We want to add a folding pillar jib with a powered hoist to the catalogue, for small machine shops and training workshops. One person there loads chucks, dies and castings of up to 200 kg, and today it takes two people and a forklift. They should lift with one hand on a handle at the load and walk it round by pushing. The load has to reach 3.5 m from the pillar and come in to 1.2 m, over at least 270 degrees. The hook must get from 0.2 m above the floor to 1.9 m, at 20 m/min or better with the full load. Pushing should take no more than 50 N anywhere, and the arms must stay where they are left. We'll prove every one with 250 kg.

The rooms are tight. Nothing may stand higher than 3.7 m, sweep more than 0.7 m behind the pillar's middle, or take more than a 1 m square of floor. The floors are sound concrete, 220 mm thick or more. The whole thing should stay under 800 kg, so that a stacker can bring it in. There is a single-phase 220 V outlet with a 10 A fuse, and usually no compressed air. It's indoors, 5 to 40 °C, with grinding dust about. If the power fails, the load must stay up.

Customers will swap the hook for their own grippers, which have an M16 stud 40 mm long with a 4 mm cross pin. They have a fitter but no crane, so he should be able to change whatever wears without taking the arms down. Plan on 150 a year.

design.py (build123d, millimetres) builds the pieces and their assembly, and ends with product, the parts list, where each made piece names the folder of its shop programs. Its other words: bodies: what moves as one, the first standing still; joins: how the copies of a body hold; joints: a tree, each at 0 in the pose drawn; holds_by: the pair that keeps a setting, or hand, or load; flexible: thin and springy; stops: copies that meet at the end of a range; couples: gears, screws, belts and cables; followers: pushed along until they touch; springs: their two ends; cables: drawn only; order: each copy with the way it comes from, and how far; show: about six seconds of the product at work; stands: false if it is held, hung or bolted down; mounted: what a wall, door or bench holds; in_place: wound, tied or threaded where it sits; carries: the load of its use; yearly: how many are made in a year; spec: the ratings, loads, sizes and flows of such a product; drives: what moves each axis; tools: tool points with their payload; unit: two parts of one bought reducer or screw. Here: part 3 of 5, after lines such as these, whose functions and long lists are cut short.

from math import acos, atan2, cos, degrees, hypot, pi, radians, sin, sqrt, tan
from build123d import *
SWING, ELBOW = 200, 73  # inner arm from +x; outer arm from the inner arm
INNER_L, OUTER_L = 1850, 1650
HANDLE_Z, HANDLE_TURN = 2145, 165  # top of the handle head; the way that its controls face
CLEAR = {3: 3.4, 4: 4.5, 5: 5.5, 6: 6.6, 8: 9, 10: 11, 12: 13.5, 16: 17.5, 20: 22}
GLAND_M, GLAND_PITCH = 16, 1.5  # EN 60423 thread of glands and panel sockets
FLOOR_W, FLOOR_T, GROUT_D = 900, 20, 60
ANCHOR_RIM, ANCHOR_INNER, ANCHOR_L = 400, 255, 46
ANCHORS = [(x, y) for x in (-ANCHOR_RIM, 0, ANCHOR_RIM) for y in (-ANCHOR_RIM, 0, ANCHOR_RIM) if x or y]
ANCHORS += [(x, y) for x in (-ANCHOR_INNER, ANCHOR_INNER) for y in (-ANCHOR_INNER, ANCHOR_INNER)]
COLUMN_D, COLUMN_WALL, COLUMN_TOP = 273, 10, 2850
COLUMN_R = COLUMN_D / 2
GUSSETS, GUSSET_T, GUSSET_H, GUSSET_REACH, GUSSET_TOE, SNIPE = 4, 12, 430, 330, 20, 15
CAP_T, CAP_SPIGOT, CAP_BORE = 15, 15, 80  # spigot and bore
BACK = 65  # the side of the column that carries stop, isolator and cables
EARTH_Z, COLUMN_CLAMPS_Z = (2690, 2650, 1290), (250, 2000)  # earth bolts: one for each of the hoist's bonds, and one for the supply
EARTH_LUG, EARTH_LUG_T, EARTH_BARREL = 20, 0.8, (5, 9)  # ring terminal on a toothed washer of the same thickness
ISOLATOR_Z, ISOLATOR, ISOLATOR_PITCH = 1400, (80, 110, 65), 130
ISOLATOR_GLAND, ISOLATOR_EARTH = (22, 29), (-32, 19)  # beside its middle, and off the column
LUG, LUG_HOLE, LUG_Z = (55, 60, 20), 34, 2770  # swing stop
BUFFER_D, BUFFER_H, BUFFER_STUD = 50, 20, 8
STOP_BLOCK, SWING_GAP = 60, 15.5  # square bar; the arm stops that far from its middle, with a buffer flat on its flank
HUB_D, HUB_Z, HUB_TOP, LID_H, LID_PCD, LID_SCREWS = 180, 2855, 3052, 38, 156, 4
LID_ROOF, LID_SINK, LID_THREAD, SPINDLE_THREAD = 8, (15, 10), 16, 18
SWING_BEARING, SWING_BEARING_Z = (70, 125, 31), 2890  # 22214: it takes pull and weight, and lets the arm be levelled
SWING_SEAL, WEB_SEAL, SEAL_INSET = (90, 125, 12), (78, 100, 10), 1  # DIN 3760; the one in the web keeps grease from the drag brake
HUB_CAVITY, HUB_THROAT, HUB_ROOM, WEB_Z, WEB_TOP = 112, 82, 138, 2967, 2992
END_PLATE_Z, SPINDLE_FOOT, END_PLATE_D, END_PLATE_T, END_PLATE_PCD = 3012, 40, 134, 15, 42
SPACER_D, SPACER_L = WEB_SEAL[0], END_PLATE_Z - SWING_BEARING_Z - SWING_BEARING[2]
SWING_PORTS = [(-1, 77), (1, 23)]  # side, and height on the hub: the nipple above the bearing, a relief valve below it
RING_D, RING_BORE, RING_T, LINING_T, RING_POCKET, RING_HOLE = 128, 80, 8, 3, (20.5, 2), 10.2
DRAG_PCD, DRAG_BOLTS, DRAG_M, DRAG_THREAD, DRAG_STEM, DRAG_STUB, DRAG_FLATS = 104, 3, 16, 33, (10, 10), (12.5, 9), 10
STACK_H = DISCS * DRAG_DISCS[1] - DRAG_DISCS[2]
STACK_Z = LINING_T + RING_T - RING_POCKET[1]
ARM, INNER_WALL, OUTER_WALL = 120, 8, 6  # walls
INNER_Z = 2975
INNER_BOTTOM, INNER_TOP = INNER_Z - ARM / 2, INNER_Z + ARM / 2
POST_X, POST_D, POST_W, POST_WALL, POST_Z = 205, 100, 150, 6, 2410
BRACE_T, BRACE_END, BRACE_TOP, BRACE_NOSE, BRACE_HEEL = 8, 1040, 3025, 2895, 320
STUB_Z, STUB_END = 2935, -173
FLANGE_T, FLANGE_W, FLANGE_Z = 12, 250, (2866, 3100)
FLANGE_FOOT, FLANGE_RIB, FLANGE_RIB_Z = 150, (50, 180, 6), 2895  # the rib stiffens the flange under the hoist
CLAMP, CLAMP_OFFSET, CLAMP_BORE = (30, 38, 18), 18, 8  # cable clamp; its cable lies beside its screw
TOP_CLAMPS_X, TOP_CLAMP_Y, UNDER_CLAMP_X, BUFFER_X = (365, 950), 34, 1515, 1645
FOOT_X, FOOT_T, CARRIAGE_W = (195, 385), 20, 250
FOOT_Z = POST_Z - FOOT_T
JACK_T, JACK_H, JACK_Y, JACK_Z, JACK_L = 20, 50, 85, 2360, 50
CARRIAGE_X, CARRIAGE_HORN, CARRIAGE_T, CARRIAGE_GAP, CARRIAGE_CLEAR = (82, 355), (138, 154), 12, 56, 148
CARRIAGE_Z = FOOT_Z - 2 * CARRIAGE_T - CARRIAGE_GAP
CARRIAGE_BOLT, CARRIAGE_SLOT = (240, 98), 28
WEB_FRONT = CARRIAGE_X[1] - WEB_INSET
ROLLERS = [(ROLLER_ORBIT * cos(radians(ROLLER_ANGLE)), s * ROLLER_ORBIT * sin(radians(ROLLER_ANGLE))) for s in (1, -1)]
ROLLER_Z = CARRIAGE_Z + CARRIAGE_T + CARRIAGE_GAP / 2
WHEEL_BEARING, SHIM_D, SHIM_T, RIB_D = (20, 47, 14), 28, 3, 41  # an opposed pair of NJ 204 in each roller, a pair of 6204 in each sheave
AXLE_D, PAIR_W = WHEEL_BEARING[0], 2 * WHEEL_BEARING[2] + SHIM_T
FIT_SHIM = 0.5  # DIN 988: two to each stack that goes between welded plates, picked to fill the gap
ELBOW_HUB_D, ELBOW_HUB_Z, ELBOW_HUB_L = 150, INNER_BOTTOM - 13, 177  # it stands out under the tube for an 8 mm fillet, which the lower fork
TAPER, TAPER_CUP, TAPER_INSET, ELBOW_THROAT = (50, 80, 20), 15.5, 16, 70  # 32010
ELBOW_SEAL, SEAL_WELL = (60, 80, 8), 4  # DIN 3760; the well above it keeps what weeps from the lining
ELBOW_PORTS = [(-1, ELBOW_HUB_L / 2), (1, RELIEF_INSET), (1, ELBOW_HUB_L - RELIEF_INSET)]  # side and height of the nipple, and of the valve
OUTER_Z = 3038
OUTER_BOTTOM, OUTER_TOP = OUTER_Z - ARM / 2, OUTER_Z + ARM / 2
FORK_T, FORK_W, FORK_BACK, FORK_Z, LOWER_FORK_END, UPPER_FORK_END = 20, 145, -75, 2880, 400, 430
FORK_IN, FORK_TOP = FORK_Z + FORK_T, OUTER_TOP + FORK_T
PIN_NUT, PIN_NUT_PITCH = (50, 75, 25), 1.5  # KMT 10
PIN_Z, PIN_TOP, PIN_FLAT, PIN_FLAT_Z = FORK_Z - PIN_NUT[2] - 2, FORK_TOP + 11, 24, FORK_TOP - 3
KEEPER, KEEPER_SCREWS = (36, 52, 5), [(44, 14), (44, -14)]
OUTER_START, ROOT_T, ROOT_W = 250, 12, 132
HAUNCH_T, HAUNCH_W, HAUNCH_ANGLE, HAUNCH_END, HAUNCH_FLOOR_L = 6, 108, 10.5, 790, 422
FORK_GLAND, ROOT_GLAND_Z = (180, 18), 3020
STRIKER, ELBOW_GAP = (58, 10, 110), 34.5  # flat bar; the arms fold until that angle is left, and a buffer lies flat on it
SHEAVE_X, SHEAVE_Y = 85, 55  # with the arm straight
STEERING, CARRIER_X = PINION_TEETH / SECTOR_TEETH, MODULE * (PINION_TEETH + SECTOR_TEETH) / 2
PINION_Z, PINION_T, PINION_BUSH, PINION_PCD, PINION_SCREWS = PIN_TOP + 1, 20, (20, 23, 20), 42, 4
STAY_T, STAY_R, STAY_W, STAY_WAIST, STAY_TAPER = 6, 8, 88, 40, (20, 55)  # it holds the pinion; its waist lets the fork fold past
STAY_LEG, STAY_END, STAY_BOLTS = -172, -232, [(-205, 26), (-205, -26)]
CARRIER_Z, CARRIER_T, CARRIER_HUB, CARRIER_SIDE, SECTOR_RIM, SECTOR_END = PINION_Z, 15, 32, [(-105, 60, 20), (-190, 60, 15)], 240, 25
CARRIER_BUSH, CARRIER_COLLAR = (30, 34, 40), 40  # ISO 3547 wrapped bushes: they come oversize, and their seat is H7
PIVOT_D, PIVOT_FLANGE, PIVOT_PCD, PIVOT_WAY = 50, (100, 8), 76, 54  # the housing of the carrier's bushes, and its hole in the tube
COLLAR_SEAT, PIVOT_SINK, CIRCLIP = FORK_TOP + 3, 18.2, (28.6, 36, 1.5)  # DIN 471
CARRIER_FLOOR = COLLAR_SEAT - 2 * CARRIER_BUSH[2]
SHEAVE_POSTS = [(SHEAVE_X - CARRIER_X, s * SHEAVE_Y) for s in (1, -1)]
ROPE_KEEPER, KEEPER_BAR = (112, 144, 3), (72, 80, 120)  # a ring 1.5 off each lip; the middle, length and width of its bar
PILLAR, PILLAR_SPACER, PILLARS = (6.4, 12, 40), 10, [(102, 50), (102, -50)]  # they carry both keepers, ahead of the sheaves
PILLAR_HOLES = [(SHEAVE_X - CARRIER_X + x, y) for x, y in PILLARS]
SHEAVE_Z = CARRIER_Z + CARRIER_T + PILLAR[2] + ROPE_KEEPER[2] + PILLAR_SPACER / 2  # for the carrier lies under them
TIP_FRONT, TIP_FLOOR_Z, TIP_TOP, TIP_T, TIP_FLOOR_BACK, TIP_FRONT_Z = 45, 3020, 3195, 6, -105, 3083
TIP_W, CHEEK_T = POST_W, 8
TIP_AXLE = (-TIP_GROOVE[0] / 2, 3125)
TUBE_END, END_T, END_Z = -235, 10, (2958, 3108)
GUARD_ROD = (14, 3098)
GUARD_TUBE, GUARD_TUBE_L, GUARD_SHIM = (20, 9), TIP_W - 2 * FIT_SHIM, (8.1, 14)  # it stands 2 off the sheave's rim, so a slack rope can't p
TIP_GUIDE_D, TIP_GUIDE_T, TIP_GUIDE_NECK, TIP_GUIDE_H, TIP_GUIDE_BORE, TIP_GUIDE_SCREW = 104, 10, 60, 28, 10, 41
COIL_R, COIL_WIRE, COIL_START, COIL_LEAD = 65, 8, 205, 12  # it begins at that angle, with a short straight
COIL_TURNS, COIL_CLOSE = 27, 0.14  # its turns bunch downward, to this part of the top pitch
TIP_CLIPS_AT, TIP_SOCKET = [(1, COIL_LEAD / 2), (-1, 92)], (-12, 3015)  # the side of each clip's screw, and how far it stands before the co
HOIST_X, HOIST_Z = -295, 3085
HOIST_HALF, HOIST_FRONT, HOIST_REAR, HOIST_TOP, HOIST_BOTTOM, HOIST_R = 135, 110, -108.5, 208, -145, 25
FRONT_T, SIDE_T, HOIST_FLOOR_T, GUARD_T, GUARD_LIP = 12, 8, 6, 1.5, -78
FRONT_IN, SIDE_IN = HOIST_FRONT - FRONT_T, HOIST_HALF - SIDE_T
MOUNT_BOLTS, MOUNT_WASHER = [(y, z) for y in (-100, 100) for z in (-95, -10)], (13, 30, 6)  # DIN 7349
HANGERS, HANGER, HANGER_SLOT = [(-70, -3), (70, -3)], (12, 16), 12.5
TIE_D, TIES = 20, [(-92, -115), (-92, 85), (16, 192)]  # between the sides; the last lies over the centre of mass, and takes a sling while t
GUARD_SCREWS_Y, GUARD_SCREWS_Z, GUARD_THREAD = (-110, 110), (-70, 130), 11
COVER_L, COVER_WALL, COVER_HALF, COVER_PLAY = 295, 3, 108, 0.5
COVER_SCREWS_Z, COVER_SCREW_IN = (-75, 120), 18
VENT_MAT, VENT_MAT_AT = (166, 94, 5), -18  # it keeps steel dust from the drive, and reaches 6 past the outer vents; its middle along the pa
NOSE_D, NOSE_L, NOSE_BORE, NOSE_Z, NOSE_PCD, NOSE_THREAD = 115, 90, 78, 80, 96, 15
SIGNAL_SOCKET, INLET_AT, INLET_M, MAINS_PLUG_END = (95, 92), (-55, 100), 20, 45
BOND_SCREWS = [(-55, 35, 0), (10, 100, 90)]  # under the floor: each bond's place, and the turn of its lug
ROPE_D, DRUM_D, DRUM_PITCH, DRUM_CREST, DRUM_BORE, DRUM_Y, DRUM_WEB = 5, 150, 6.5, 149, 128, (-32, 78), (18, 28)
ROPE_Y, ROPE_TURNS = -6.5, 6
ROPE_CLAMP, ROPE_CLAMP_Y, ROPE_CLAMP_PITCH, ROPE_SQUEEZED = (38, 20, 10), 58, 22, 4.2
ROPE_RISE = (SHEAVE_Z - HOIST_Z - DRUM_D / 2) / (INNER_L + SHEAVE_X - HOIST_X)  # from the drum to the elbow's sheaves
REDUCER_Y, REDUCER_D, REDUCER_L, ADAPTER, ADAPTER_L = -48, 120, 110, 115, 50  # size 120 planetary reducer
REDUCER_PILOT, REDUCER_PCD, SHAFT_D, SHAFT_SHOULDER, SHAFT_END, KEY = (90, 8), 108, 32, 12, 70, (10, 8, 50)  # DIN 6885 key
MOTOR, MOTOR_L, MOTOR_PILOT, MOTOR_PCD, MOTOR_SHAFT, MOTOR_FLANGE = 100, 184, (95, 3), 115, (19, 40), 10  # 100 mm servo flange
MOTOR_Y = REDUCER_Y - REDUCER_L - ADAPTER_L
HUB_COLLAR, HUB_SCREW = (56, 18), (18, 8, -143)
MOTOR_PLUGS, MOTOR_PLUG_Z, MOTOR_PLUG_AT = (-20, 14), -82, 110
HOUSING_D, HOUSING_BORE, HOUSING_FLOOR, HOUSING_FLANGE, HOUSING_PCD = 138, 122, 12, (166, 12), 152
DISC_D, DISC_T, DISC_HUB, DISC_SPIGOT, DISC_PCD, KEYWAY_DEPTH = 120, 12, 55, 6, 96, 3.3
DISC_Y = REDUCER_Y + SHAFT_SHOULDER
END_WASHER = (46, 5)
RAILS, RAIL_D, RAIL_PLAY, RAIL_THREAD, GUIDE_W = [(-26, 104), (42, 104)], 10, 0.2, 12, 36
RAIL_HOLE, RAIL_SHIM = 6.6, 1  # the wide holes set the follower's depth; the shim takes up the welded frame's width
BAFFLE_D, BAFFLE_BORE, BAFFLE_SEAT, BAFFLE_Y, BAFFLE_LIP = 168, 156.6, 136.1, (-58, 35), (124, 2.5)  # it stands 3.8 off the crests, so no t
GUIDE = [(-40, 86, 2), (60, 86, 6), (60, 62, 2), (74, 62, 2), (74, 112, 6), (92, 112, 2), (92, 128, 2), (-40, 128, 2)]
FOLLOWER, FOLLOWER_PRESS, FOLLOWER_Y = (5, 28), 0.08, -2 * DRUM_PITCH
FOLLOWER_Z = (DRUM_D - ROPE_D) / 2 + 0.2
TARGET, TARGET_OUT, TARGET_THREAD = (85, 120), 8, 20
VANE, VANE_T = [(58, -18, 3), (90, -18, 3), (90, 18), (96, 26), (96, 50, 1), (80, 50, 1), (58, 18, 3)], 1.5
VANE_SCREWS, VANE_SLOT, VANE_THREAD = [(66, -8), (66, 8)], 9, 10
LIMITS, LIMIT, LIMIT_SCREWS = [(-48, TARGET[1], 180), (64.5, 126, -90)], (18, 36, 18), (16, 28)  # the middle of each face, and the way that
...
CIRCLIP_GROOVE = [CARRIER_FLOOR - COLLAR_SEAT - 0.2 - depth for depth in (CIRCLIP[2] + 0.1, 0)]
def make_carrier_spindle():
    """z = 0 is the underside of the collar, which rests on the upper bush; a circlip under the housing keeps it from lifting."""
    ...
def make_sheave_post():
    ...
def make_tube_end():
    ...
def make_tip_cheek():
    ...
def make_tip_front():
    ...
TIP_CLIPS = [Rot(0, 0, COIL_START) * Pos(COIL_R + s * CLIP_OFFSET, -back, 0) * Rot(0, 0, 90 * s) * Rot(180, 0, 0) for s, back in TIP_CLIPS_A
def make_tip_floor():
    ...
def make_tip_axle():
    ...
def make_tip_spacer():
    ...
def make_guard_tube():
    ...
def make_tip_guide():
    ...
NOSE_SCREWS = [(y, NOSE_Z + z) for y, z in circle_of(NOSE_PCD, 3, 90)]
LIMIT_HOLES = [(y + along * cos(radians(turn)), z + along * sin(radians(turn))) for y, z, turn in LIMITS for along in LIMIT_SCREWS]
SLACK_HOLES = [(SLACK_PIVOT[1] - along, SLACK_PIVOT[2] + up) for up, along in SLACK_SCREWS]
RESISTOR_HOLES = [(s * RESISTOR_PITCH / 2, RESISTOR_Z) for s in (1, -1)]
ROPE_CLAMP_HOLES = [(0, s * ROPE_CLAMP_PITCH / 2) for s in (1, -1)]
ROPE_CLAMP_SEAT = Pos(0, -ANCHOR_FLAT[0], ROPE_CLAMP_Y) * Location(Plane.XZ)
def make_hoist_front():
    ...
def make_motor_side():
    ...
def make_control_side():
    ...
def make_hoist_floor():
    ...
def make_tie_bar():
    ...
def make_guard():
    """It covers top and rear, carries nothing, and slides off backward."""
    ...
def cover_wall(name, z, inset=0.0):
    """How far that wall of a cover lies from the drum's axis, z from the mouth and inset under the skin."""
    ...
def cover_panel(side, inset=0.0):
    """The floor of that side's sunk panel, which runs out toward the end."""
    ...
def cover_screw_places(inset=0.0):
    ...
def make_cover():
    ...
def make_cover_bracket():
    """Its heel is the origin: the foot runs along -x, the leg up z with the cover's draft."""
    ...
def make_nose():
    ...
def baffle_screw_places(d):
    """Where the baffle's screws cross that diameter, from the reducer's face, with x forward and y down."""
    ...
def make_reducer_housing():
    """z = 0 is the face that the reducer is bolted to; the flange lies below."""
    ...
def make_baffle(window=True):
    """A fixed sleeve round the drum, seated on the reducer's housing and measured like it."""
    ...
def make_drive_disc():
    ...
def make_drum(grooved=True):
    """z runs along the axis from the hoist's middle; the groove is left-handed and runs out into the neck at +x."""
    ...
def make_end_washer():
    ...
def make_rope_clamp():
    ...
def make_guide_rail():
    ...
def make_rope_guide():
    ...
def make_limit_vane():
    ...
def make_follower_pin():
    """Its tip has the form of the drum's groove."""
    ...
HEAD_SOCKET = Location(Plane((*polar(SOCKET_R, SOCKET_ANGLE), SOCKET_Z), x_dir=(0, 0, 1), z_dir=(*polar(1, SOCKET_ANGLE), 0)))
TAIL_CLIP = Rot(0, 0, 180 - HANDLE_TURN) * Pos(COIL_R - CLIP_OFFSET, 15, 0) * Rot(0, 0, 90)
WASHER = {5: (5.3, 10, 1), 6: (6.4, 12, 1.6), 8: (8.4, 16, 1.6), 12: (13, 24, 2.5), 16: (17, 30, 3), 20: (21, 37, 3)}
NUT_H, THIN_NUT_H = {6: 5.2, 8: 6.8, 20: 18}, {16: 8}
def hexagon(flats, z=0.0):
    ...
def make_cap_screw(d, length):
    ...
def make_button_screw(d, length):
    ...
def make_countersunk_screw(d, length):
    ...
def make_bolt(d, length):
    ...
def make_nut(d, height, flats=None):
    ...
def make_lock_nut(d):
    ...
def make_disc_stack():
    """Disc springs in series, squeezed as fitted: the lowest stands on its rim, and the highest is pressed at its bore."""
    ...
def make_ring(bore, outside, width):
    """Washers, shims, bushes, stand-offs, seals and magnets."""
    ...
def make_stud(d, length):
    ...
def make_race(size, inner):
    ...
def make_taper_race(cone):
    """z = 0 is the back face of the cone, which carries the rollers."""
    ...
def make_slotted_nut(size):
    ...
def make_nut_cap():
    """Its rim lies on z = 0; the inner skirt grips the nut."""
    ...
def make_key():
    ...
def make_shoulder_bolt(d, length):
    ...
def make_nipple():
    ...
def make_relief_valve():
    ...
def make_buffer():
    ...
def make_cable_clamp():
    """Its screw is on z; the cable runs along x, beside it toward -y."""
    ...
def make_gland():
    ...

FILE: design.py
def make_mains_inlet():
    with BuildPart() as p:
        revolve(section([(0, -10), (INLET_M / 2, -10), (INLET_M / 2, 0), (11, 0), (11, 16), (0, 16)]), Axis.Z)
        extrude(hexagon(27), 4)
    return p.part


def make_mains_plug():
    with BuildPart() as p:
        revolve(section([(0, 16), (11, 16), (11, 6), (15, 6, 1), (15, 22, 1), (12, 22), (12, 34), (7, MAINS_PLUG_END), (0, MAINS_PLUG_END)]), Axis.Z)
    return p.part


def make_grommet():
    bore, seat, lip = WAY_D / 2 - 3, WAY_D / 2, WAY_D / 2 + 2
    with BuildPart() as p:
        revolve(section([(bore, -2), (lip, -2), (lip, 0), (seat, 0), (seat, SIDE_T), (lip, SIDE_T), (lip, SIDE_T + 2), (bore, SIDE_T + 2)]), Axis.Z)
    return p.part


def make_edging():
    """A U-shaped strip that lies round the chassis's window."""
    _, _, w, h = CHASSIS_WINDOW
    with BuildPart() as p:
        with BuildSketch(Plane.XY.offset(-1)):
            RectangleRounded(w + 4, h + 4, 12)
            RectangleRounded(w - 2, h - 2, 9, mode=Mode.SUBTRACT)
        extrude(amount=CHASSIS_T + 2)
        with BuildSketch():
            RectangleRounded(w + 6, h + 6, 13)
            RectangleRounded(w, h, 10, mode=Mode.SUBTRACT)
        extrude(amount=CHASSIS_T, mode=Mode.SUBTRACT)
    return p.part


def make_socket():
    with BuildPart() as p:
        revolve(section([(0, -12), (GLAND_M / 2, -12), (GLAND_M / 2, 0), (6, 0), (6, 13), (0, 13)]), Axis.Z)
        extrude(hexagon(19), 4)
    return p.part


PLUG_END = 34


def make_plug():
    with BuildPart() as p:
        revolve(section([(0, 13), (6, 13), (6, 5), (7.5, 5), (7.5, 16), (7, 16), (7, 26), (5, PLUG_END), (0, PLUG_END)]), Axis.Z)
    return p.part


# ================================================================ bought units
def make_reducer_case():
    """z = 0 is its mounting face, and its shaft points up."""
    back = -REDUCER_L - ADAPTER_L
    with BuildPart() as p:
        revolve(section([(0, REDUCER_PILOT[1]), (REDUCER_PILOT[0] / 2 - 0.02, REDUCER_PILOT[1], 0.5), (REDUCER_PILOT[0] / 2 - 0.02, 0), (REDUCER_D / 2, 0, 1), (REDUCER_D / 2, -REDUCER_L), (0, -REDUCER_L)]), Axis.Z)
        with BuildSketch(Plane.XY.offset(back)):
            RectangleRounded(ADAPTER, ADAPTER, 14)
        extrude(amount=ADAPTER_L)
        Hole(20.1, REDUCER_L + ADAPTER_L)
        with Locations(HUB_SCREW_SEAT * Pos(0, 0, ADAPTER / 2)):
            Hole(6, ADAPTER / 2)  # for the key that tightens the hub
        with PolarLocations(REDUCER_PCD / 2, 4, 45):
            Hole(8 / 2, 16)
        with Locations((0, 0, back)):
            Hole(MOTOR_PILOT[0] / 2, MOTOR_PILOT[1] + 2)
            Hole(HUB_COLLAR[0] / 2 + 2, 28)
            with PolarLocations(MOTOR_PCD / 2, 4, 45):
                Hole(8 / 2, 18)
    return p.part


def make_reducer_shaft():
    r = SHAFT_D / 2 - 0.02
    with BuildPart() as p:
        revolve(section([(0, 1 - REDUCER_L), (20, 1 - REDUCER_L), (20, SHAFT_SHOULDER), (r, SHAFT_SHOULDER), (r, SHAFT_END, 1), (0, SHAFT_END)]), Axis.Z)
        with Locations((0, 0, SHAFT_END)):
            Hole(12 / 2, 28)
        add(KEY_SEAT * make_key(), mode=Mode.SUBTRACT)
    return p.part


KEY_SEAT = Location(Plane((SHAFT_D / 2 - 5, 0, (SHAFT_SHOULDER + SHAFT_END) / 2), x_dir=(0, 0, 1), z_dir=(1, 0, 0)))

HUB_SCREW_SEAT = facing(HUB_SCREW, (0, 1, 0))


def make_reducer_input():
    with BuildPart() as p:
        with Locations((0, 0, -REDUCER_L)):
            Cylinder(20, ADAPTER_L - 8, align=DOWN)
        with Locations((0, 0, HUB_SCREW[2])):
            Cylinder(HUB_COLLAR[0] / 2, HUB_COLLAR[1])
            Hole(MOTOR_SHAFT[0] / 2, 25)
            Box(HUB_COLLAR[0], 2, ADAPTER_L, align=(Align.MIN, Align.CENTER, Align.CENTER), mode=Mode.SUBTRACT)
        with Locations(HUB_SCREW_SEAT):
            Cylinder(5.3, 20, align=UP, mode=Mode.SUBTRACT)
            Hole(CLEAR[6] / 2, HUB_SCREW[1])
            Hole(6 / 2, 35)
    return p.part


def make_motor_case():
    """z = 0 is its flange; its power and encoder plugs stand on its +y side and point along its shaft."""
    with BuildPart() as p:
        revolve(section([(0, MOTOR_PILOT[1]), (MOTOR_PILOT[0] / 2 - 0.02, MOTOR_PILOT[1], 0.5), (MOTOR_PILOT[0] / 2 - 0.02, 0), (MOTOR / 2 - 1, 0), (MOTOR / 2 - 1, 40 - MOTOR_L, 2),
                         (42, 40 - MOTOR_L), (42, -MOTOR_L, 4), (0, -MOTOR_L)]), Axis.Z)
        with BuildSketch():
            RectangleRounded(MOTOR, MOTOR, 8)
            with PolarLocations(MOTOR_PCD / 2, 4, 45):
                Circle(CLEAR[8] / 2, mode=Mode.SUBTRACT)
        extrude(amount=-MOTOR_FLANGE)
        with Locations(*[(x, 40, -MOTOR_PLUG_AT - 20) for x in MOTOR_PLUGS]):
            Box(22, -MOTOR_PLUG_Z - 40, 22, align=(Align.CENTER, Align.MIN, Align.CENTER))
        with Locations(*[(x, -MOTOR_PLUG_Z, -MOTOR_PLUG_AT + 20) for x in MOTOR_PLUGS]):
            Cylinder(13, 54, align=DOWN)
        Hole(12.6, 12)
        with Locations((0, 0, -12)):
            Cylinder(26, 110, align=DOWN, mode=Mode.SUBTRACT)
    return p.part


def make_motor_rotor():
    d, length = MOTOR_SHAFT
    with BuildPart() as p:
        revolve(section([(0, length), (d / 2, length, 0.5), (d / 2, 4), (12.5, 4), (12.5, -12.1), (25.7, -12.1), (25.7, -121.9), (0, -121.9)]), Axis.Z)
    return p.part


def make_cased_unit(size, at, screws, lug=UNIT_LUG):
    """An electrical unit in a case, on lugs; it stands on z = 0."""
    with BuildPart() as p:
        with BuildSketch():
            RectangleRounded(size[0], size[1], 2)
        extrude(amount=size[2])
        with BuildSketch():
            for x, y in screws:
                with Locations((x - at[0], y - at[1])):
                    RectangleRounded(18, 12, 2) if abs(x - at[0]) > size[0] / 2 else RectangleRounded(12, 22, 2)
        extrude(amount=lug)
        with Locations(*[(x - at[0], y - at[1]) for x, y in screws]):
            Hole(CLEAR[4] / 2, lug + 1)
    return p.part


def make_earth_lug(m):
    """A ring terminal for that bolt; its barrel points along +y."""
    d, length = EARTH_BARREL
    with BuildPart() as p:
        with BuildSketch():
            Circle(WASHER[m][1] / 2)
            Rectangle(d, EARTH_LUG, align=(Align.CENTER, Align.MIN))
            Circle(WASHER[m][0] / 2, mode=Mode.SUBTRACT)
        extrude(amount=EARTH_LUG_T)
        with Locations(facing((0, EARTH_LUG, (d + EARTH_LUG_T) / 2), (0, 1, 0))):
            Cylinder(d / 2, length, align=DOWN)
    return p.part


def make_isolator():
    with BuildPart() as p:
        add(make_cased_unit(ISOLATOR, (0, 0), [(0, s * ISOLATOR_PITCH / 2) for s in (1, -1)], 4))
        with Locations(*[(0, s * ISOLATOR_PITCH / 2) for s in (1, -1)]):
            Hole(CLEAR[5] / 2, 5)
        with Locations((0, 0, ISOLATOR[2])):
            Cylinder(24, 6, align=UP)
            Box(10, 46, 22, align=UP)
        for (x, z), s, bore in ((ISOLATOR_GLAND, 1, CLAMP_BORE), (ISOLATOR_GLAND, -1, CLAMP_BORE), (ISOLATOR_EARTH, -1, 3)):
            with Locations(facing((x, s * ISOLATOR[1] / 2, z), (0, s, 0))):
                Cylinder(bore / 2 + 5, bore + 10, align=UP)
                Cylinder(bore / 2 + 0.1, bore + 10, align=UP, mode=Mode.SUBTRACT)
    return p.part


def make_fan():
    size, t = FAN
    with BuildPart() as p:
        with BuildSketch():
            RectangleRounded(size, size, 4)
            Circle(size / 2 - 2, mode=Mode.SUBTRACT)
            Circle(13)
            with PolarLocations(20, 7):
                Rectangle(19, 4)
            with GridLocations(FAN_PITCH, FAN_PITCH, 2, 2):
                Circle(CLEAR[4] / 2, mode=Mode.SUBTRACT)
        extrude(amount=t)
    return p.part


def make_filter_mat():
    """Its upper face, z = 0, lies on the inside of a cover's vents."""
    length, width, t = VENT_MAT
    with BuildPart() as p:
        with BuildSketch():
            RectangleRounded(length, width, 5)
        extrude(amount=-t)
    return p.part


def make_limit_sensor():
    """Its sensing face is at x = 0, and its body runs toward +x."""
    with BuildPart() as p:
        Box(LIMIT[1], LIMIT[0], LIMIT[2], align=(Align.MIN, Align.CENTER, Align.MIN))
        with Locations(*[(x, 0) for x in LIMIT_SCREWS]):
            Hole(CLEAR[3] / 2)
    return p.part


def make_slack_switch():
    """Its shaft lies on z, and leaves the case at z = 0."""
    with BuildPart() as p:
        Box(*SLACK_CASE, align=UP)
        Hole(SLACK_SHAFT[0] / 2 + 0.05, SLACK_SHAFT[1] + 0.1)
        with Locations(*[facing((0, y, z), (1, 0, 0)) for y, z in SLACK_SCREWS]):
            Hole(CLEAR[4] / 2)
    return p.part


def make_slack_lever():
    """The switch's shaft, lever and roller, as it lies on the loaded rope."""
    (length, width, t), (d, long) = SLACK_LEVER, SLACK_ROLLER
    drop = DRUM_D / 2 + (SLACK_PIVOT[0] + length) * ROPE_RISE + (ROPE_D + d) / 2 - SLACK_PIVOT[2]
    end = (sqrt(length ** 2 - drop ** 2), drop)
    with BuildPart() as p:
        with BuildSketch(Plane.XY.offset(-t)):
            SlotCenterPoint((end[0] / 2, end[1] / 2), end, width)
        extrude(amount=-t)
        with Locations((0, 0, -t)):
            Cylinder(SLACK_SHAFT[0] / 2, SLACK_SHAFT[1] + t, align=UP)
        with Locations((*end, -2 * t)):
            Cylinder(d / 2, long, align=DOWN)
    return p.part


def make_panel_button(d, cap, height, depth):
    """z = 0 is the panel's face."""
    with BuildPart() as p:
        revolve(section([(0, -depth), (d / 2 - 1, -depth), (d / 2 - 1, -11), (d / 2, -11), (d / 2, 0), (d / 2 + 2, 0), (d / 2 + 2, 2), (d / 2 - 1, 2), (d / 2 - 1, height / 2), (cap / 2, height / 2), (cap / 2, height, -height / 4), (0, height)]), Axis.Z)
    return p.part


def make_display():
    with BuildPart() as p:
        with BuildSketch():
            RectangleRounded(DISPLAY_PITCH + 8, DISPLAY[1] + 6, 3)
        extrude(amount=2)
        Box(*DISPLAY, 10, align=DOWN)
        with Locations(*[(s * DISPLAY_PITCH / 2, 0) for s in (1, -1)]):
            Hole(3.2 / 2)
    return p.part


def make_barrel_sensor():
    with BuildPart() as p:
        Cylinder(4, SENSOR_L, align=DOWN)
        extrude(hexagon(11), 2)
    return p.part


def make_load_cell():
    top, bottom = CELL_Z
    with BuildPart() as p:
        revolve(section([(8, top - 1), (CELL_RECESS / 2, top - 1), (CELL_RECESS / 2, top), (CELL_D / 2, top), (CELL_D / 2, bottom + 1, 1), (15, bottom + 1), (15, bottom), (8, bottom)]), Axis.Z)
        with Locations(facing((*polar(CELL_D / 2, CELL_LEAD[0]), CELL_LEAD[1]), (*polar(1, CELL_LEAD[0]), 0))):
            Cylinder(CELL_STUB[0] / 2, 2 * CELL_STUB[1])
        with PolarLocations(CELL_PCD / 2, CELL_SCREWS, 30):
            Hole(6 / 2)
    return p.part


def make_rope_end():
    """The rope's solid thimble and its pressed ferrule."""
    pin, z = CLEVIS_PIN
    with BuildPart() as p:
        with BuildSketch(Plane.XZ):
            with Locations((0, z)):
                Circle(17)
            Polygon((-15.5, z + 7), (15.5, z + 7), (4, z + 52), (-4, z + 52), align=None)
            with Locations((0, z)):
                Circle(pin / 2 + 0.1, mode=Mode.SUBTRACT)
        extrude(amount=CLEVIS_SLOT / 2 - 0.5, both=True)
        revolve(section([(0, z + 50), (7, z + 50, 1), (7, THIMBLE_TOP, 2), (0, THIMBLE_TOP)]), Axis.Z)
    return p.part


def make_hook_eye():
    end = COLLAR_Z[1]
    with BuildPart() as p:
        revolve(section([(0, end + TOOL_DEPTH), (TOOL_M / 2, end + TOOL_DEPTH, 1), (TOOL_M / 2, end), (15, end), (15, end - 4, 1), (7, end - 8), (0, end - 8)]), Axis.Z)
        with Locations(facing((0, 0, EYE_Z), (0, 1, 0))):
            Torus(EYE_D / 2 - 5, 5)
        with Locations(facing((0, 0, TOOL_PIN_Z), (1, 0, 0))):
            Hole(4 / 2)
    return p.part


def make_hook():
    (w, h), wire = BAIL, 5.5
    top = EYE_Z - EYE_D / 2 + 10 + wire + 0.1
    neck, bowl = top - h + 2 * wire, HOOK_END + HOOK_WIRE / 2 + HOOK_R
    plane = Plane.XZ.rotated((0, 0, 40))
    with BuildPart() as p:
        with BuildLine(Plane.YZ) as bail:
            EllipticalCenterArc((0, (top + neck) / 2), w / 2 - wire, h / 2 - wire, start_angle=-80, arc_size=340)
        with BuildSketch(Plane(bail.line @ 0, z_dir=bail.line % 0)):
            Circle(wire)
        sweep(path=bail.line)
        revolve(section([(0, neck + 8), (11, neck + 8, 2), (11, neck - 16, 3), (8, neck - 16), (8, neck - 34), (0, neck - 34)]), Axis.Z)
        with BuildLine(plane) as body:
            Spline((0, neck - 30), (-HOOK_R, bowl), tangents=((0, -1), (0, -1)))
            CenterArc((0, bowl), HOOK_R, 180, 205)
        with BuildSketch(Plane(body.line @ 0, z_dir=body.line % 0)):
            Circle(HOOK_WIRE / 2)
        sweep(path=body.line)
        tip = polar(HOOK_R, 20)
        extrude(outline([(2, neck - 28), (5, neck - 27), (tip[0] + 1, bowl + tip[1]), (tip[0] - 2, bowl + tip[1] - 1)], plane), 4, both=True)  # latch
    return p.part


def make_angled_plug():
    """Its cable leaves along +x."""
    with BuildPart() as p:
        revolve(section([(0, 13), (6, 13), (6, 5), (7.5, 5), (7.5, PLUG_END, -4), (0, PLUG_END)]), Axis.Z)
        with Locations(facing((0, 0, PLUG_END - 7), (1, 0, 0))):
            Cylinder(6, 20, align=UP)
    return p.part


COIL_LINE = Rot(0, 0, COIL_START) * Pos(COIL_R, 0, 0)  # the straight before the coil runs along its y axis
COIL_TOP, COIL_BOTTOM = TIP_FLOOR_Z - COIL_WIRE / 2, HANDLE_Z + COIL_WIRE / 2


def make_coil():
    """The coiled cable, from its clip under the tip down to -x on the handle, in sixths of a turn."""
    count = 6 * COIL_TURNS
    step = (180 + 360 * COIL_TURNS - COIL_START) / count
    slopes = [0] + [COIL_CLOSE + (1 - COIL_CLOSE) * cos(pi * k / count / 2) ** 4 for k in range(1, count + 1)]
    drops = [(a + b) / 2 for a, b in zip(slopes, slopes[1:])]
    with BuildPart() as p:
        with BuildLine() as path:
            last = lead = Line((COIL_LINE * Pos(0, -COIL_LEAD, 0)).position, COIL_LINE.position)
            for k in range(1, count + 1):
                last = TangentArc(last @ 1, (*polar(COIL_R, COIL_START + step * k), (COIL_BOTTOM - COIL_TOP) * sum(drops[:k]) / sum(drops)), tangent=last % 1)
        with BuildSketch(Plane(lead @ 0, z_dir=lead % 0)):
            Circle(COIL_WIRE / 2)
        sweep(path=path.line)
    return p.part


# ================================================================ places
XZ, YZ, FLIP = Location(Plane.XZ), Location(Plane.YZ), Rot(180, 0, 0)
WORLD, REAR = Location(), Rot(0, 0, BACK)
INNER = Rot(0, 0, SWING)
OUTER = INNER * Pos(INNER_L, 0, 0) * Rot(0, 0, ELBOW)
TIP = OUTER * Pos(OUTER_L, 0, 0)
PINION, PIVOT = INNER * Pos(INNER_L, 0, PINION_Z), OUTER * Pos(CARRIER_X, 0, 0)
CARRIER = PIVOT * Rot(0, 0, ELBOW * STEERING)
HANDLE = TIP * Pos(0, 0, HANDLE_Z) * Rot(0, 0, HANDLE_TURN)
HOIST = INNER * Pos(HOIST_X, 0, HOIST_Z)
DRUM = HOIST * Location(Plane((0, 0, 0), x_dir=(0, 0, 1), z_dir=(0, 1, 0)))
OUTPUT = DRUM * Pos(0, 0, REDUCER_Y)
REDUCER = HOIST * Location(Plane((0, REDUCER_Y, 0), x_dir=(1, 0, 0), z_dir=(0, 1, 0)))
MOTOR_AT = REDUCER * Pos(0, 0, MOTOR_Y - REDUCER_Y)
FRONT = HOIST * Location(Plane((FRONT_IN, 0, 0), x_dir=(0, -1, 0), z_dir=(-1, 0, 0)))  # inner face of the hoist's front
CHASSIS = HOIST * Pos(0, HOIST_HALF + BLANK_T, 0) * YZ
COVERS = [HOIST * Rot(0, 0, turn) * Pos(0, -HOIST_HALF, 0) * XZ for turn in (180, 0)]
VENT_MATS = [c * Location(cover_panel(1, COVER_WALL)) * Pos(VENT_MAT_AT, 0, 0) for c in COVERS]
GUIDE_AT = HOIST * Pos(0, ROPE_Y, 0) * XZ
SLACK_AT = HOIST * Pos(*SLACK_PIVOT) * XZ
ROLLER_PLACES = [INNER * Pos(x, y, ROLLER_Z) for x, y in ROLLERS]
SHEAVE_PLACES = [*[CARRIER * Pos(x, y, SHEAVE_Z) for x, y in SHEAVE_POSTS], TIP * Pos(TIP_AXLE[0], 0, TIP_AXLE[1]) * XZ]
WHEELS = ROLLER_PLACES + SHEAVE_PLACES
PAIRS = [w * Pos(0, 0, z) for w in WHEELS for z in (-PAIR_W / 2, SHIM_T / 2)]
AXLE_ENDS = [w * FLIP * Pos(0, 0, CARRIAGE_GAP / 2 + CARRIAGE_T) for w in ROLLER_PLACES] + [w * Pos(0, 0, PAIR_W / 2 + SHIM_T) for w in SHEAVE_PLACES[:2]]
AXLE_ENDS += [SHEAVE_PLACES[2] * FLIP * Pos(0, 0, TIP_W / 2 + CHEEK_T), CARRIER * Pos(0, 0, CARRIER_Z + CARRIER_T)]
GREASED = [[INNER * Pos(x, 0, z) * port for port in grease_ports(d, ports)] for x, z, d, ports in ((0, HUB_Z, HUB_D, SWING_PORTS), (INNER_L, ELBOW_HUB_Z, ELBOW_HUB_D, ELBOW_PORTS))]
ELBOW_ENDS = [OUTER * Pos(0, 0, ELBOW_HUB_Z), OUTER * Pos(0, 0, ELBOW_HUB_Z + ELBOW_HUB_L) * FLIP]
DRAG_BRAKES = [INNER * Pos(0, 0, WEB_TOP), OUTER * Pos(0, 0, ELBOW_HUB_Z + ELBOW_HUB_L) * Rot(0, 0, 180)]
DRAG_PLACES = [brake * Pos(x, y, 0) for brake in DRAG_BRAKES for x, y in circle_of(DRAG_PCD, DRAG_BOLTS)]
DRAG_NUT_Z = [END_PLATE_Z + END_PLATE_T - WEB_TOP] * DRAG_BOLTS + [FORK_TOP - ELBOW_HUB_Z - ELBOW_HUB_L] * DRAG_BOLTS
ROOT_FACE = OUTER_START - ROOT_T
STRIKER_Y = ROOT_FACE * tan(radians(ELBOW_GAP)) - (ARM / 2 + BUFFER_H + STRIKER[1] / 2) / cos(radians(ELBOW_GAP))
ON_COLUMN = lambda z: REAR * Location(Plane((COLUMN_R, 0, z), x_dir=(0, 0, 1), z_dir=(1, 0, 0)))
CLAMP_PLACES = [*[ON_COLUMN(z) for z in COLUMN_CLAMPS_Z], *[INNER * Pos(x, TOP_CLAMP_Y, INNER_TOP) * Rot(0, 0, 180) for x in TOP_CLAMPS_X],
                INNER * Pos(UNDER_CLAMP_X, CLAMP_OFFSET, INNER_BOTTOM) * Rot(0, 180, 0)]
CLIP_PLACES = [HANDLE * TAIL_CLIP, *[TIP * Pos(0, 0, TIP_FLOOR_Z) * clip for clip in TIP_CLIPS]]
INLET = HOIST * Pos(*INLET_AT, HOIST_BOTTOM) * FLIP
SOCKETS = [TIP * Pos(TUBE_END + END_T, *TIP_SOCKET) * YZ, HANDLE * HEAD_SOCKET]
SOCKETS += [HOIST * Pos(HOIST_FRONT, *SIGNAL_SOCKET) * YZ, OUTER * Pos(*FORK_GLAND, FORK_Z) * FLIP]
FRAME_EARTHS = [HOIST * Pos(EARTH_STUD[0], SIDE_IN, EARTH_STUD[1]) * XZ * Rot(0, 0, 180), *[HOIST * Pos(x, y, HOIST_BOTTOM) * Rot(0, 0, turn) * Rot(0, 180, 0) for x, y, turn in BOND_SCREWS]]
MAIN_BOARD_PLACE = CHASSIS * Pos(*MAIN_BOARD_AT, STANDOFF[1])
STUD_PLACES = [CHASSIS * Pos(x, y, CHASSIS_T) * FLIP for x, y in DRIVE_SCREWS] + [CHASSIS * Pos(x, y, 0) for x, y in PSU_SCREWS + FILTER_SCREWS]
TARGET_AT, VANE_AT = GUIDE_AT * Pos(*TARGET, GUIDE_W / 2), HOIST * Pos(0, ROPE_Y, GUIDE[-1][1])
HANDLE_BOARD_PLACE = HANDLE * Pos(0, 0, HANDLE_BOARD_Z) * FLIP
on_side = lambda s, x, z, out=0.0: HOIST * facing((x, s * (HOIST_HALF + out), z), (0, s, 0))

if __name__ == "__main__":
    gusset, packer, brace_packer, brace, carriage_plate = make_gusset(), make_packer(), make_brace_packer(), make_brace_plate(), make_carriage_plate()
    roller, roller_spacer, roller_axle, sheave, sheave_post = make_roller(), make_roller_spacer(), make_roller_axle(), make_sheave(), make_sheave_post()
    lining, pressure_ring, haunch_side, cheek, tip_spacer = make_friction_lining(), make_pressure_ring(), make_haunch_side(), make_tip_cheek(), make_tip_spacer()
    cover, bracket, rail = make_cover(), make_cover_bracket(), make_guide_rail()
    copies = lambda piece, places: [place * piece for place in places]
    assembly = Compound(children=[
        WORLD * make_floor_plate(),  # Floor plate-1
        Pos(0, 0, FLOOR_T) * REAR * make_column(),  # Column-1
        *copies(gusset, [Rot(0, 0, k * 360 / GUSSETS) * Pos(COLUMN_R, GUSSET_T / 2, FLOOR_T) * XZ for k in range(GUSSETS)]),  # Gusset
        Pos(0, 0, COLUMN_TOP - CAP_T) * make_column_cap(),  # Column cap-1
        INNER * Pos(0, 0, COLUMN_TOP) * make_spindle(),  # Spindle-1
        REAR * Pos(COLUMN_R + STOP_BLOCK / 2, 0, LUG_Z) * Rot(0, 0, -90) * make_stop_block(),  # Stop block-1
        *copies(make_ring(*WASHER[20]), [Pos(x, y, FLOOR_T) for x, y in ANCHORS]),  # Anchor washer
        *copies(make_stud(20, ANCHOR_L), [Pos(x, y, ANCHOR_L) for x, y in ANCHORS]),  # Anchor stud
        *copies(make_nut(20, NUT_H[20]), [Pos(x, y, FLOOR_T + WASHER[20][2]) for x, y in ANCHORS]),  # Anchor nut
        ON_COLUMN(ISOLATOR_Z) * Rot(0, 0, -90) * make_isolator(),  # Isolator-1
        *copies(make_cap_screw(5, 12), [ON_COLUMN(ISOLATOR_Z + s * ISOLATOR_PITCH / 2) * Pos(0, 0, 4) for s in (1, -1)]),  # Isolator screw
        *copies(make_ring(*WASHER[8][:2], EARTH_LUG_T), [ON_COLUMN(z) for z in EARTH_Z]),  # Earth washer
        *copies(make_earth_lug(8), [ON_COLUMN(z) * Pos(0, 0, EARTH_LUG_T) for z in EARTH_Z]),  # Earth lug
        *copies(make_bolt(8, 12), [ON_COLUMN(z) * Pos(0, 0, 2 * EARTH_LUG_T) for z in EARTH_Z]),  # Earth bolt
        # swing joint
        INNER * Pos(0, 0, HUB_Z) * make_swing_hub(),  # Swing hub-1
        Pos(0, 0, HUB_Z + SEAL_INSET) * make_ring(*SWING_SEAL),  # Swing seal-1
        Pos(0, 0, WEB_Z) * make_ring(*WEB_SEAL),  # Web seal-1
        Pos(0, 0, SWING_BEARING_Z) * make_race(SWING_BEARING, True),  # Swing bearing inner-1
        Pos(0, 0, SWING_BEARING_Z) * make_race(SWING_BEARING, False),  # Swing bearing outer-1
        Pos(0, 0, END_PLATE_Z - SPACER_L) * make_bearing_spacer(),  # Bearing spacer-1
        *copies(lining, DRAG_BRAKES),  # Friction lining
        *copies(pressure_ring, [b * Pos(0, 0, LINING_T) for b in DRAG_BRAKES]),  # Pressure ring
        *copies(make_disc_stack(), [b * Pos(0, 0, STACK_Z) for b in DRAG_PLACES]),  # Disc springs
        *copies(make_drag_bolt(), [b * Pos(0, 0, STACK_Z + STACK_H) for b in DRAG_PLACES]),  # Drag bolt
        *copies(make_nut(DRAG_M, THIN_NUT_H[DRAG_M]), [b * Pos(0, 0, z) for b, z in zip(DRAG_PLACES, DRAG_NUT_Z)]),  # Drag nut
        INNER * Pos(0, 0, END_PLATE_Z) * make_end_plate(),  # End plate-1
        *copies(make_cap_screw(8, 30), [INNER * Pos(x, y, END_PLATE_Z + END_PLATE_T) for x, y in circle_of(END_PLATE_PCD, 3, 60)]),  # End plate screw
        INNER * Pos(0, 0, HUB_TOP) * make_hub_lid(),  # Hub lid-1
        *copies(make_cap_screw(8, 40), [INNER * Pos(x, y, HUB_TOP + LID_H - LID_SINK[1]) for x, y in circle_of(LID_PCD, LID_SCREWS, 45)]),  # Lid screw
        *copies(make_nipple(), [ports[0] for ports in GREASED]),  # Grease nipple
        *copies(make_relief_valve(), [port for ports in GREASED for port in ports[1:]]),  # Relief valve
        # inner arm
        INNER * Pos(0, 0, INNER_Z) * make_inner_tube(),  # Inner tube-1
        INNER * Pos(0, 0, STUB_Z) * make_hoist_stub(),  # Hoist stub-1
        HOIST * Pos(HOIST_FRONT, 0, 0) * YZ * make_hoist_flange(),  # Hoist flange-1
        INNER * Pos(STUB_END - FLANGE_T, 0, FLANGE_RIB_Z) * make_flange_rib(),  # Flange rib-1
        *copies(brace_packer, [INNER * Pos((POST_X + BRACE_END) / 2, y, INNER_Z) * XZ for y in (POST_W / 2, -ARM / 2)]),  # Brace packer
        INNER * Pos(POST_X + POST_D / 2, 0, POST_Z) * make_post(),  # Post-1
        INNER * Pos(POST_X, -LUG[2] / 2, LUG_Z) * Rot(0, 0, 180) * XZ * make_stop_lug(),  # Stop lug-1
        *copies(brace, [INNER * Pos(0, y, INNER_Z) * XZ for y in (POST_W / 2 + BRACE_T, -POST_W / 2)]),  # Brace plate
        INNER * Pos(0, 0, FOOT_Z) * make_post_foot(),  # Post foot-1
        INNER * Pos(FOOT_X[1] - JACK_T, 0, FOOT_Z - JACK_H / 2) * YZ * make_jack_bar(),  # Jack bar-1
        *copies(make_buffer(), [INNER * facing((x, s * y, z), (0, s, 0)) for x, y, z in ((POST_X - LUG_HOLE, LUG[2] / 2, LUG_Z), (BUFFER_X, ARM / 2, INNER_Z)) for s in (1, -1)]),  # Buffer
        # roller carriage
        *copies(carriage_plate, [INNER * Pos(0, 0, z) for z in (CARRIAGE_Z, FOOT_Z - CARRIAGE_T)]),  # Carriage plate
        INNER * Pos(WEB_FRONT, 0, CARRIAGE_Z + CARRIAGE_T) * make_carriage_web(),  # Carriage web-1
        *copies(make_carriage_tube(), [INNER * Pos(CARRIAGE_BOLT[0], s * CARRIAGE_BOLT[1], CARRIAGE_Z + CARRIAGE_T) for s in (1, -1)]),  # Carriage tube
        *copies(roller, ROLLER_PLACES),  # Roller
        *copies(roller_spacer, [w * turn * Pos(0, 0, -CARRIAGE_GAP / 2) for w in ROLLER_PLACES for turn in (WORLD, FLIP)]),  # Roller spacer
        *copies(roller_axle, [INNER * Pos(x, y, FOOT_Z) for x, y in ROLLERS]),  # Roller axle
        *copies(make_race(WHEEL_BEARING, True), PAIRS[:4]),  # Roller bearing inner
        *copies(make_race(WHEEL_BEARING, False), PAIRS[:4]),  # Roller bearing outer
        *copies(make_race(WHEEL_BEARING, True), PAIRS[4:]),  # Ball bearing inner
        *copies(make_race(WHEEL_BEARING, False), PAIRS[4:]),  # Ball bearing outer
        *copies(make_ring(AXLE_D + 0.05, SHIM_D, SHIM_T), [w * Pos(0, 0, -SHIM_T / 2) for w in WHEELS] + [w * Pos(0, 0, PAIR_W / 2) for w in SHEAVE_PLACES[:2]]),  # Shim
        *copies(make_ring(AXLE_D + 0.05, SHIM_D, FIT_SHIM), [w * turn * Pos(0, 0, PAIR_W / 2) for w in (*ROLLER_PLACES, SHEAVE_PLACES[2]) for turn in (FLIP, WORLD)]),  # Axle shim
        *copies(make_ring(*WASHER[16]), AXLE_ENDS + [INNER * Pos(CARRIAGE_BOLT[0], s * CARRIAGE_BOLT[1], CARRIAGE_Z) * FLIP for s in (1, -1)]),  # Large washer
        *copies(make_lock_nut(16), [e * Pos(0, 0, WASHER[16][2]) for e in AXLE_ENDS]),  # Axle nut
        *copies(make_nut(16, THIN_NUT_H[16]), [INNER * Pos(FOOT_X[1], s * JACK_Y, JACK_Z) * YZ for s in (1, -1)]),  # Jack nut
        *copies(make_bolt(16, 100), [INNER * Pos(CARRIAGE_BOLT[0], s * CARRIAGE_BOLT[1], CARRIAGE_Z - WASHER[16][2]) * FLIP for s in (1, -1)]),  # Carriage bolt
        *copies(make_bolt(16, JACK_L), [INNER * Pos(WEB_FRONT + JACK_L, s * JACK_Y, JACK_Z) * YZ for s in (1, -1)]),  # Jack screw
        # elbow
        INNER * Pos(INNER_L, 0, ELBOW_HUB_Z) * make_elbow_hub(),  # Elbow hub-1
        *copies(make_taper_race(True), [e * Pos(0, 0, TAPER_INSET) for e in ELBOW_ENDS]),  # Elbow bearing inner
        *copies(make_taper_race(False), [e * Pos(0, 0, TAPER_INSET) for e in ELBOW_ENDS]),  # Elbow bearing outer
        *copies(make_ring(*ELBOW_SEAL), [e * Pos(0, 0, SEAL_WELL) for e in ELBOW_ENDS]),  # Elbow seal
        OUTER * Pos(0, 0, FORK_IN) * make_seal_sleeve(),  # Seal sleeve-1
        OUTER * Pos(0, 0, PIN_Z) * make_elbow_pin(),  # Elbow pin-1

        OUTER * Pos(0, 0, FORK_Z) * FLIP * make_slotted_nut(PIN_NUT),  # Elbow nut-1
        OUTER * Pos(0, 0, FORK_Z) * FLIP * make_nut_cap(),  # Nut cap-1
        OUTER * Pos(0, 0, FORK_TOP) * make_keeper(),  # Keeper-1
        *copies(make_bolt(8, 20), [OUTER * Pos(x, y, FORK_TOP + KEEPER[2]) for x, y in KEEPER_SCREWS]),  # Keeper bolt
        PIVOT * Pos(0, 0, FORK_TOP) * make_pivot_housing(),  # Pivot housing-1
        *copies(make_countersunk_screw(8, 20), [PIVOT * Pos(x, y, FORK_TOP + PIVOT_FLANGE[1] - 0.14) for x, y in circle_of(PIVOT_PCD, 4, 45)]),  # Pivot screw
        *copies(make_ring(*CARRIER_BUSH), [PIVOT * Pos(0, 0, CARRIER_FLOOR + k * CARRIER_BUSH[2]) for k in (0, 1)]),  # Carrier bush
        CARRIER * Pos(0, 0, COLLAR_SEAT) * make_carrier_spindle(),  # Carrier spindle-1
        CARRIER * Pos(0, 0, COLLAR_SEAT + CIRCLIP_GROOVE[0]) * make_ring(*CIRCLIP),  # Circlip-1
        CARRIER * Pos(0, 0, CARRIER_Z) * make_sheave_carrier(),  # Sheave carrier-1
        *copies(sheave_post, [CARRIER * Pos(x, y, CARRIER_Z + CARRIER_T) for x, y in SHEAVE_POSTS]),  # Sheave post
        *copies(sheave, [SHEAVE_PLACES[0] * FLIP, SHEAVE_PLACES[1]]),  # Sheave
        *copies(make_ring(*PILLAR), [CARRIER * Pos(x, y, CARRIER_Z + CARRIER_T) for x, y in PILLAR_HOLES]),  # Pillar
        *copies(make_rope_keeper(), [CARRIER * Pos(SHEAVE_X - CARRIER_X, 0, SHEAVE_Z) * turn * Pos(0, 0, PILLAR_SPACER / 2) for turn in (FLIP, WORLD)]),  # Rope keeper
        *copies(make_ring(*PILLAR[:2], PILLAR_SPACER), [CARRIER * Pos(x, y, SHEAVE_Z - PILLAR_SPACER / 2) for x, y in PILLAR_HOLES]),  # Pillar spacer
        *copies(make_cap_screw(6, 70), [CARRIER * Pos(x, y, SHEAVE_Z + PILLAR_SPACER / 2 + ROPE_KEEPER[2]) for x, y in PILLAR_HOLES]),  # Pillar screw
        PINION * make_steering_pinion(),  # Steering pinion-1
        PINION * make_ring(*PINION_BUSH),  # Pinion bush-1
        INNER * Pos(INNER_L, 0, INNER_TOP) * make_pinion_stay(),  # Pinion stay-1
        *copies(make_cap_screw(6, 20), [PINION * Pos(x, y, PINION_T + STAY_T) for x, y in circle_of(PINION_PCD, PINION_SCREWS, 45)]),  # Pinion screw
        *copies(make_bolt(8, 16), [INNER * Pos(INNER_L + x, y, INNER_TOP + STAY_T) for x, y in STAY_BOLTS]),  # Stay bolt
        # outer arm
        OUTER * Pos(0, 0, FORK_Z) * make_lower_fork(),  # Lower fork-1
        OUTER * Pos(0, 0, OUTER_TOP) * make_upper_fork(),  # Upper fork-1
        OUTER * Pos(ROOT_FACE, 0, FORK_IN) * YZ * make_root_plate(),  # Root plate-1
        *copies(make_striker(), [OUTER * Pos(0, 0, FORK_IN + STRIKER[2] / 2) * side * Pos(ROOT_FACE, STRIKER_Y, 0) * Rot(0, 0, ELBOW_GAP) for side in (WORLD, FLIP)]),  # Striker
        OUTER * Pos(OUTER_START, 0, OUTER_Z) * make_outer_tube(),  # Outer tube-1
        *copies(haunch_side, [OUTER * Pos(0, y, FORK_IN) * XZ for y in (HAUNCH_W / 2, HAUNCH_T - HAUNCH_W / 2)]),  # Haunch side
        OUTER * Pos(LOWER_FORK_END, 0, FORK_IN) * Rot(0, -HAUNCH_ANGLE, 0) * Pos(0, 0, -HAUNCH_T) * make_haunch_floor(),  # Haunch floor-1
        *copies(packer, [TIP * Pos(TUBE_END - ARM / 2, y, OUTER_Z) * XZ for y in (TIP_W / 2, -ARM / 2)]),  # Packer
        SHEAVE_PLACES[2] * make_tip_sheave(),  # Tip sheave-1
        TIP * Pos(TUBE_END, 0, END_Z[0]) * YZ * make_tube_end(),  # Tube end-1
        *copies(cheek, [TIP * Pos(0, y, TIP_FLOOR_Z) * XZ for y in (TIP_W / 2 + CHEEK_T, -TIP_W / 2)]),  # Tip cheek
        TIP * Pos(TIP_FRONT - TIP_T - 3, 0, TIP_FRONT_Z) * YZ * make_tip_front(),  # Tip front-1
        TIP * Pos(0, 0, TIP_FLOOR_Z) * make_tip_floor(),  # Tip floor-1
        SHEAVE_PLACES[2] * Pos(0, 0, TIP_W / 2 + CHEEK_T) * make_tip_axle(),  # Tip axle-1
        *copies(tip_spacer, [SHEAVE_PLACES[2] * Pos(0, 0, z) for z in (-TIP_W / 2, PAIR_W / 2 + FIT_SHIM)]),  # Tip spacer
        TIP * Pos(GUARD_ROD[0], 0, GUARD_ROD[1]) * XZ * make_guard_tube(),  # Guard tube-1
        *copies(make_ring(*GUARD_SHIM, FIT_SHIM), [TIP * facing((GUARD_ROD[0], s * GUARD_TUBE_L / 2, GUARD_ROD[1]), (0, s, 0)) for s in (1, -1)]),  # Guard shim
        TIP * Pos(GUARD_ROD[0], -95, GUARD_ROD[1]) * XZ * make_stud(8, 190),  # Guard stud-1
        *copies(make_nut(8, NUT_H[8]), [TIP * facing((GUARD_ROD[0], s * (TIP_W / 2 + CHEEK_T), GUARD_ROD[1]), (0, s, 0)) for s in (1, -1)]),  # Guard nut
        TIP * Pos(0, 0, TIP_FLOOR_Z) * make_tip_guide(),  # Tip guide-1
        *copies(make_button_screw(5, 16), [TIP * Pos(0, s * TIP_GUIDE_SCREW, TIP_FLOOR_Z - TIP_GUIDE_T) * FLIP for s in (1, -1)]),  # Tip guide screw
        # cable fittings
        *copies(make_cable_clamp(), CLAMP_PLACES),  # Cable clamp
        *copies(make_cap_screw(5, 25), [c * Pos(0, 0, CLAMP[2]) for c in CLAMP_PLACES]),  # Clamp screw
        OUTER * facing((ROOT_FACE, FORK_GLAND[1], ROOT_GLAND_Z), (-1, 0, 0)) * make_gland(),  # Gland-1
        *copies(make_socket(), SOCKETS),  # Socket
        SOCKETS[0] * make_plug(),  # Tip plug-1
        *copies(make_plug(), SOCKETS[2:]),  # Signal plug
        SOCKETS[1] * make_angled_plug(),  # Handle plug-1
        TIP * Pos(0, 0, COIL_TOP) * make_coil(),  # Coiled cable-1
        # hoist frame
        HOIST * Pos(FRONT_IN, 0, 0) * YZ * make_hoist_front(),  # Hoist front-1
        HOIST * Pos(0, -SIDE_IN, 0) * XZ * make_motor_side(),  # Motor side-1
        HOIST * Pos(0, HOIST_HALF, 0) * XZ * make_control_side(),  # Control side-1
        HOIST * Pos(0, 0, HOIST_BOTTOM) * make_hoist_floor(),  # Hoist floor-1
        *copies(make_tie_bar(), [HOIST * Pos(x, 0, z) * XZ for x, z in TIES]),  # Tie bar
        *copies(bracket, [c * Pos(0, z, 0) * Rot(0, 0, turn) * Pos(cover_wall("side", 0, COVER_WALL), 0, 0) for c in COVERS for turn in (0, 180) for z in COVER_SCREWS_Z]),  # Cover bracket
        *copies(make_shoulder_bolt(*HANGER), [HOIST * Pos(HOIST_FRONT + HANGER[1], y, z) * YZ for y, z in HANGERS]),  # Hanger screw
        *copies(make_ring(*MOUNT_WASHER), [HOIST * Pos(HOIST_FRONT + FLANGE_T, y, z) * YZ for y, z in MOUNT_BOLTS]),  # Mount washer
        *copies(make_bolt(12, 30), [HOIST * Pos(HOIST_FRONT + FLANGE_T + MOUNT_WASHER[2], y, z) * YZ for y, z in MOUNT_BOLTS]),  # Mount bolt
        HOIST * Pos(HOIST_FRONT, 0, NOSE_Z) * YZ * make_nose(),  # Nose-1
        *copies(make_cap_screw(5, 25), [FRONT * Pos(y, z, 0) for y, z in NOSE_SCREWS]),  # Nose screw
        HOIST * make_guard(),  # Guard-1
        *copies(make_button_screw(4, 10), [HOIST * Pos(FRONT_IN + FRONT_T / 2, y, HOIST_TOP + GUARD_T) for y in GUARD_SCREWS_Y]
                + [HOIST * facing((HOIST_REAR - GUARD_T, s * (SIDE_IN + SIDE_T / 2), z), (-1, 0, 0)) for s in (1, -1) for z in GUARD_SCREWS_Z]),  # Guard screw
        INLET * make_mains_inlet(),  # Mains inlet-1
        INLET * make_mains_plug(),  # Mains plug-1
        *copies(cover, COVERS),  # Hoist cover
        *copies(make_filter_mat(), VENT_MATS),  # Filter mat
        *copies(make_button_screw(4, 8), [c * place for c in COVERS for place in cover_screw_places()]),  # Cover screw
        *copies(make_grommet(), [HOIST * Pos(x, y, z) * XZ for y, (x, z) in ((-SIDE_IN, LOWER_WAY), (HOIST_HALF, LOWER_WAY), (HOIST_HALF, UPPER_WAY))]),  # Grommet
        # drive train
        REDUCER * make_reducer_housing(),  # Reducer housing-1
        *copies(make_cap_screw(6, 20), [on_side(-1, x, z, HOUSING_FLANGE[1]) for x, z in circle_of(HOUSING_PCD, 6)]),  # Housing screw
        REDUCER * make_baffle(),  # Baffle-1
        *copies(make_cap_screw(5, 25), [REDUCER * place for place in baffle_screw_places(BAFFLE_D)]),  # Baffle screw
        REDUCER * make_reducer_case(),  # Reducer case-1
        OUTPUT * make_reducer_shaft(),  # Reducer shaft-1
        REDUCER * make_reducer_input(),  # Reducer input-1
        *copies(make_cap_screw(8, 25), [REDUCER * Pos(x, y, HOUSING_FLOOR) for x, y in circle_of(REDUCER_PCD, 4, 45)]),  # Reducer screw
        REDUCER * HUB_SCREW_SEAT * make_cap_screw(6, 20),  # Hub screw-1
        MOTOR_AT * make_motor_case(),  # Motor case-1
        MOTOR_AT * make_motor_rotor(),  # Motor rotor-1
        *copies(make_cap_screw(8, 25), [MOTOR_AT * Pos(x, y, -MOTOR_FLANGE) * FLIP for x, y in circle_of(MOTOR_PCD, 4, 45)]),  # Motor screw
        OUTPUT * KEY_SEAT * make_key(),  # Key-1
        DRUM * Pos(0, 0, DISC_Y) * make_drive_disc(),  # Drive disc-1
        DRUM * make_drum(),  # Drum-1
        *copies(make_cap_screw(10, 20), [DRUM * Pos(x, y, DRUM_WEB[1]) for x, y in circle_of(DISC_PCD, 4, 45)]),  # Drum screw
        DRUM * Pos(0, 0, DRUM_WEB[0] + DISC_SPIGOT) * make_end_washer(),  # End washer-1
        DRUM * Pos(0, 0, DRUM_WEB[0] + DISC_SPIGOT + END_WASHER[1]) * make_cap_screw(12, 30),  # Shaft screw-1
        DRUM * ROPE_CLAMP_SEAT * make_rope_clamp(),  # Rope clamp-1
        *copies(make_cap_screw(6, 20), [DRUM * ROPE_CLAMP_SEAT * Pos(x, y, ROPE_CLAMP[2]) for x, y in ROPE_CLAMP_HOLES]),  # Rope clamp screw
        *copies(rail, [HOIST * Pos(x, -RAIL_SHIM / 2, z) * XZ for x, z in RAILS]),  # Guide rail
        *copies(make_ring(*WASHER[5]), [HOIST * Pos(x, SIDE_IN, z) * XZ for x, z in RAILS]),  # Rail shim
        *copies(make_ring(*WASHER[5]), [on_side(s, x, z) for s in (1, -1) for x, z in RAILS]),  # Rail washer
        *copies(make_cap_screw(5, 16), [on_side(s, x, z, WASHER[5][2]) for s in (1, -1) for x, z in RAILS]),  # Rail screw
        GUIDE_AT * make_rope_guide(),  # Rope guide-1
        HOIST * Pos(0, ROPE_Y + FOLLOWER_Y, FOLLOWER_Z) * make_follower_pin(),  # Follower pin-1
        TARGET_AT * make_nut(6, NUT_H[6]),  # Target nut-1
        TARGET_AT * Pos(0, 0, TARGET_OUT) * make_bolt(6, 25),  # Target screw-1
        VANE_AT * make_limit_vane(),  # Limit vane-1
        *copies(make_button_screw(4, 10), [VANE_AT * Pos(x, y, VANE_T) for x, y in VANE_SCREWS]),  # Vane screw
        # electrics
        *copies(make_limit_sensor(), [FRONT * Pos(-y, z, 0) * Rot(0, 0, 180 - turn) for y, z, turn in LIMITS]),  # Limit sensor
        *copies(make_cap_screw(3, 25), [FRONT * Pos(-y, z, LIMIT[2]) for y, z in LIMIT_HOLES]),  # Sensor screw
        SLACK_AT * make_slack_switch(),  # Slack switch-1
        SLACK_AT * make_slack_lever(),  # Slack lever-1
        *copies(make_cap_screw(4, 30), [FRONT * Pos(-y, z, SLACK_CASE[0]) for y, z in SLACK_HOLES]),  # Switch screw
        FRONT * Pos(0, RESISTOR_Z, 0) * make_cased_unit(RESISTOR, (0, RESISTOR_Z), RESISTOR_HOLES),  # Braking resistor-1
        *copies(make_cap_screw(4, 12), [FRONT * Pos(y, z, UNIT_LUG) for y, z in RESISTOR_HOLES]),  # Resistor screw
        COVERS[0] * Pos(-FAN_AT[0], FAN_AT[1], 0) * make_fan(),  # Fan-1
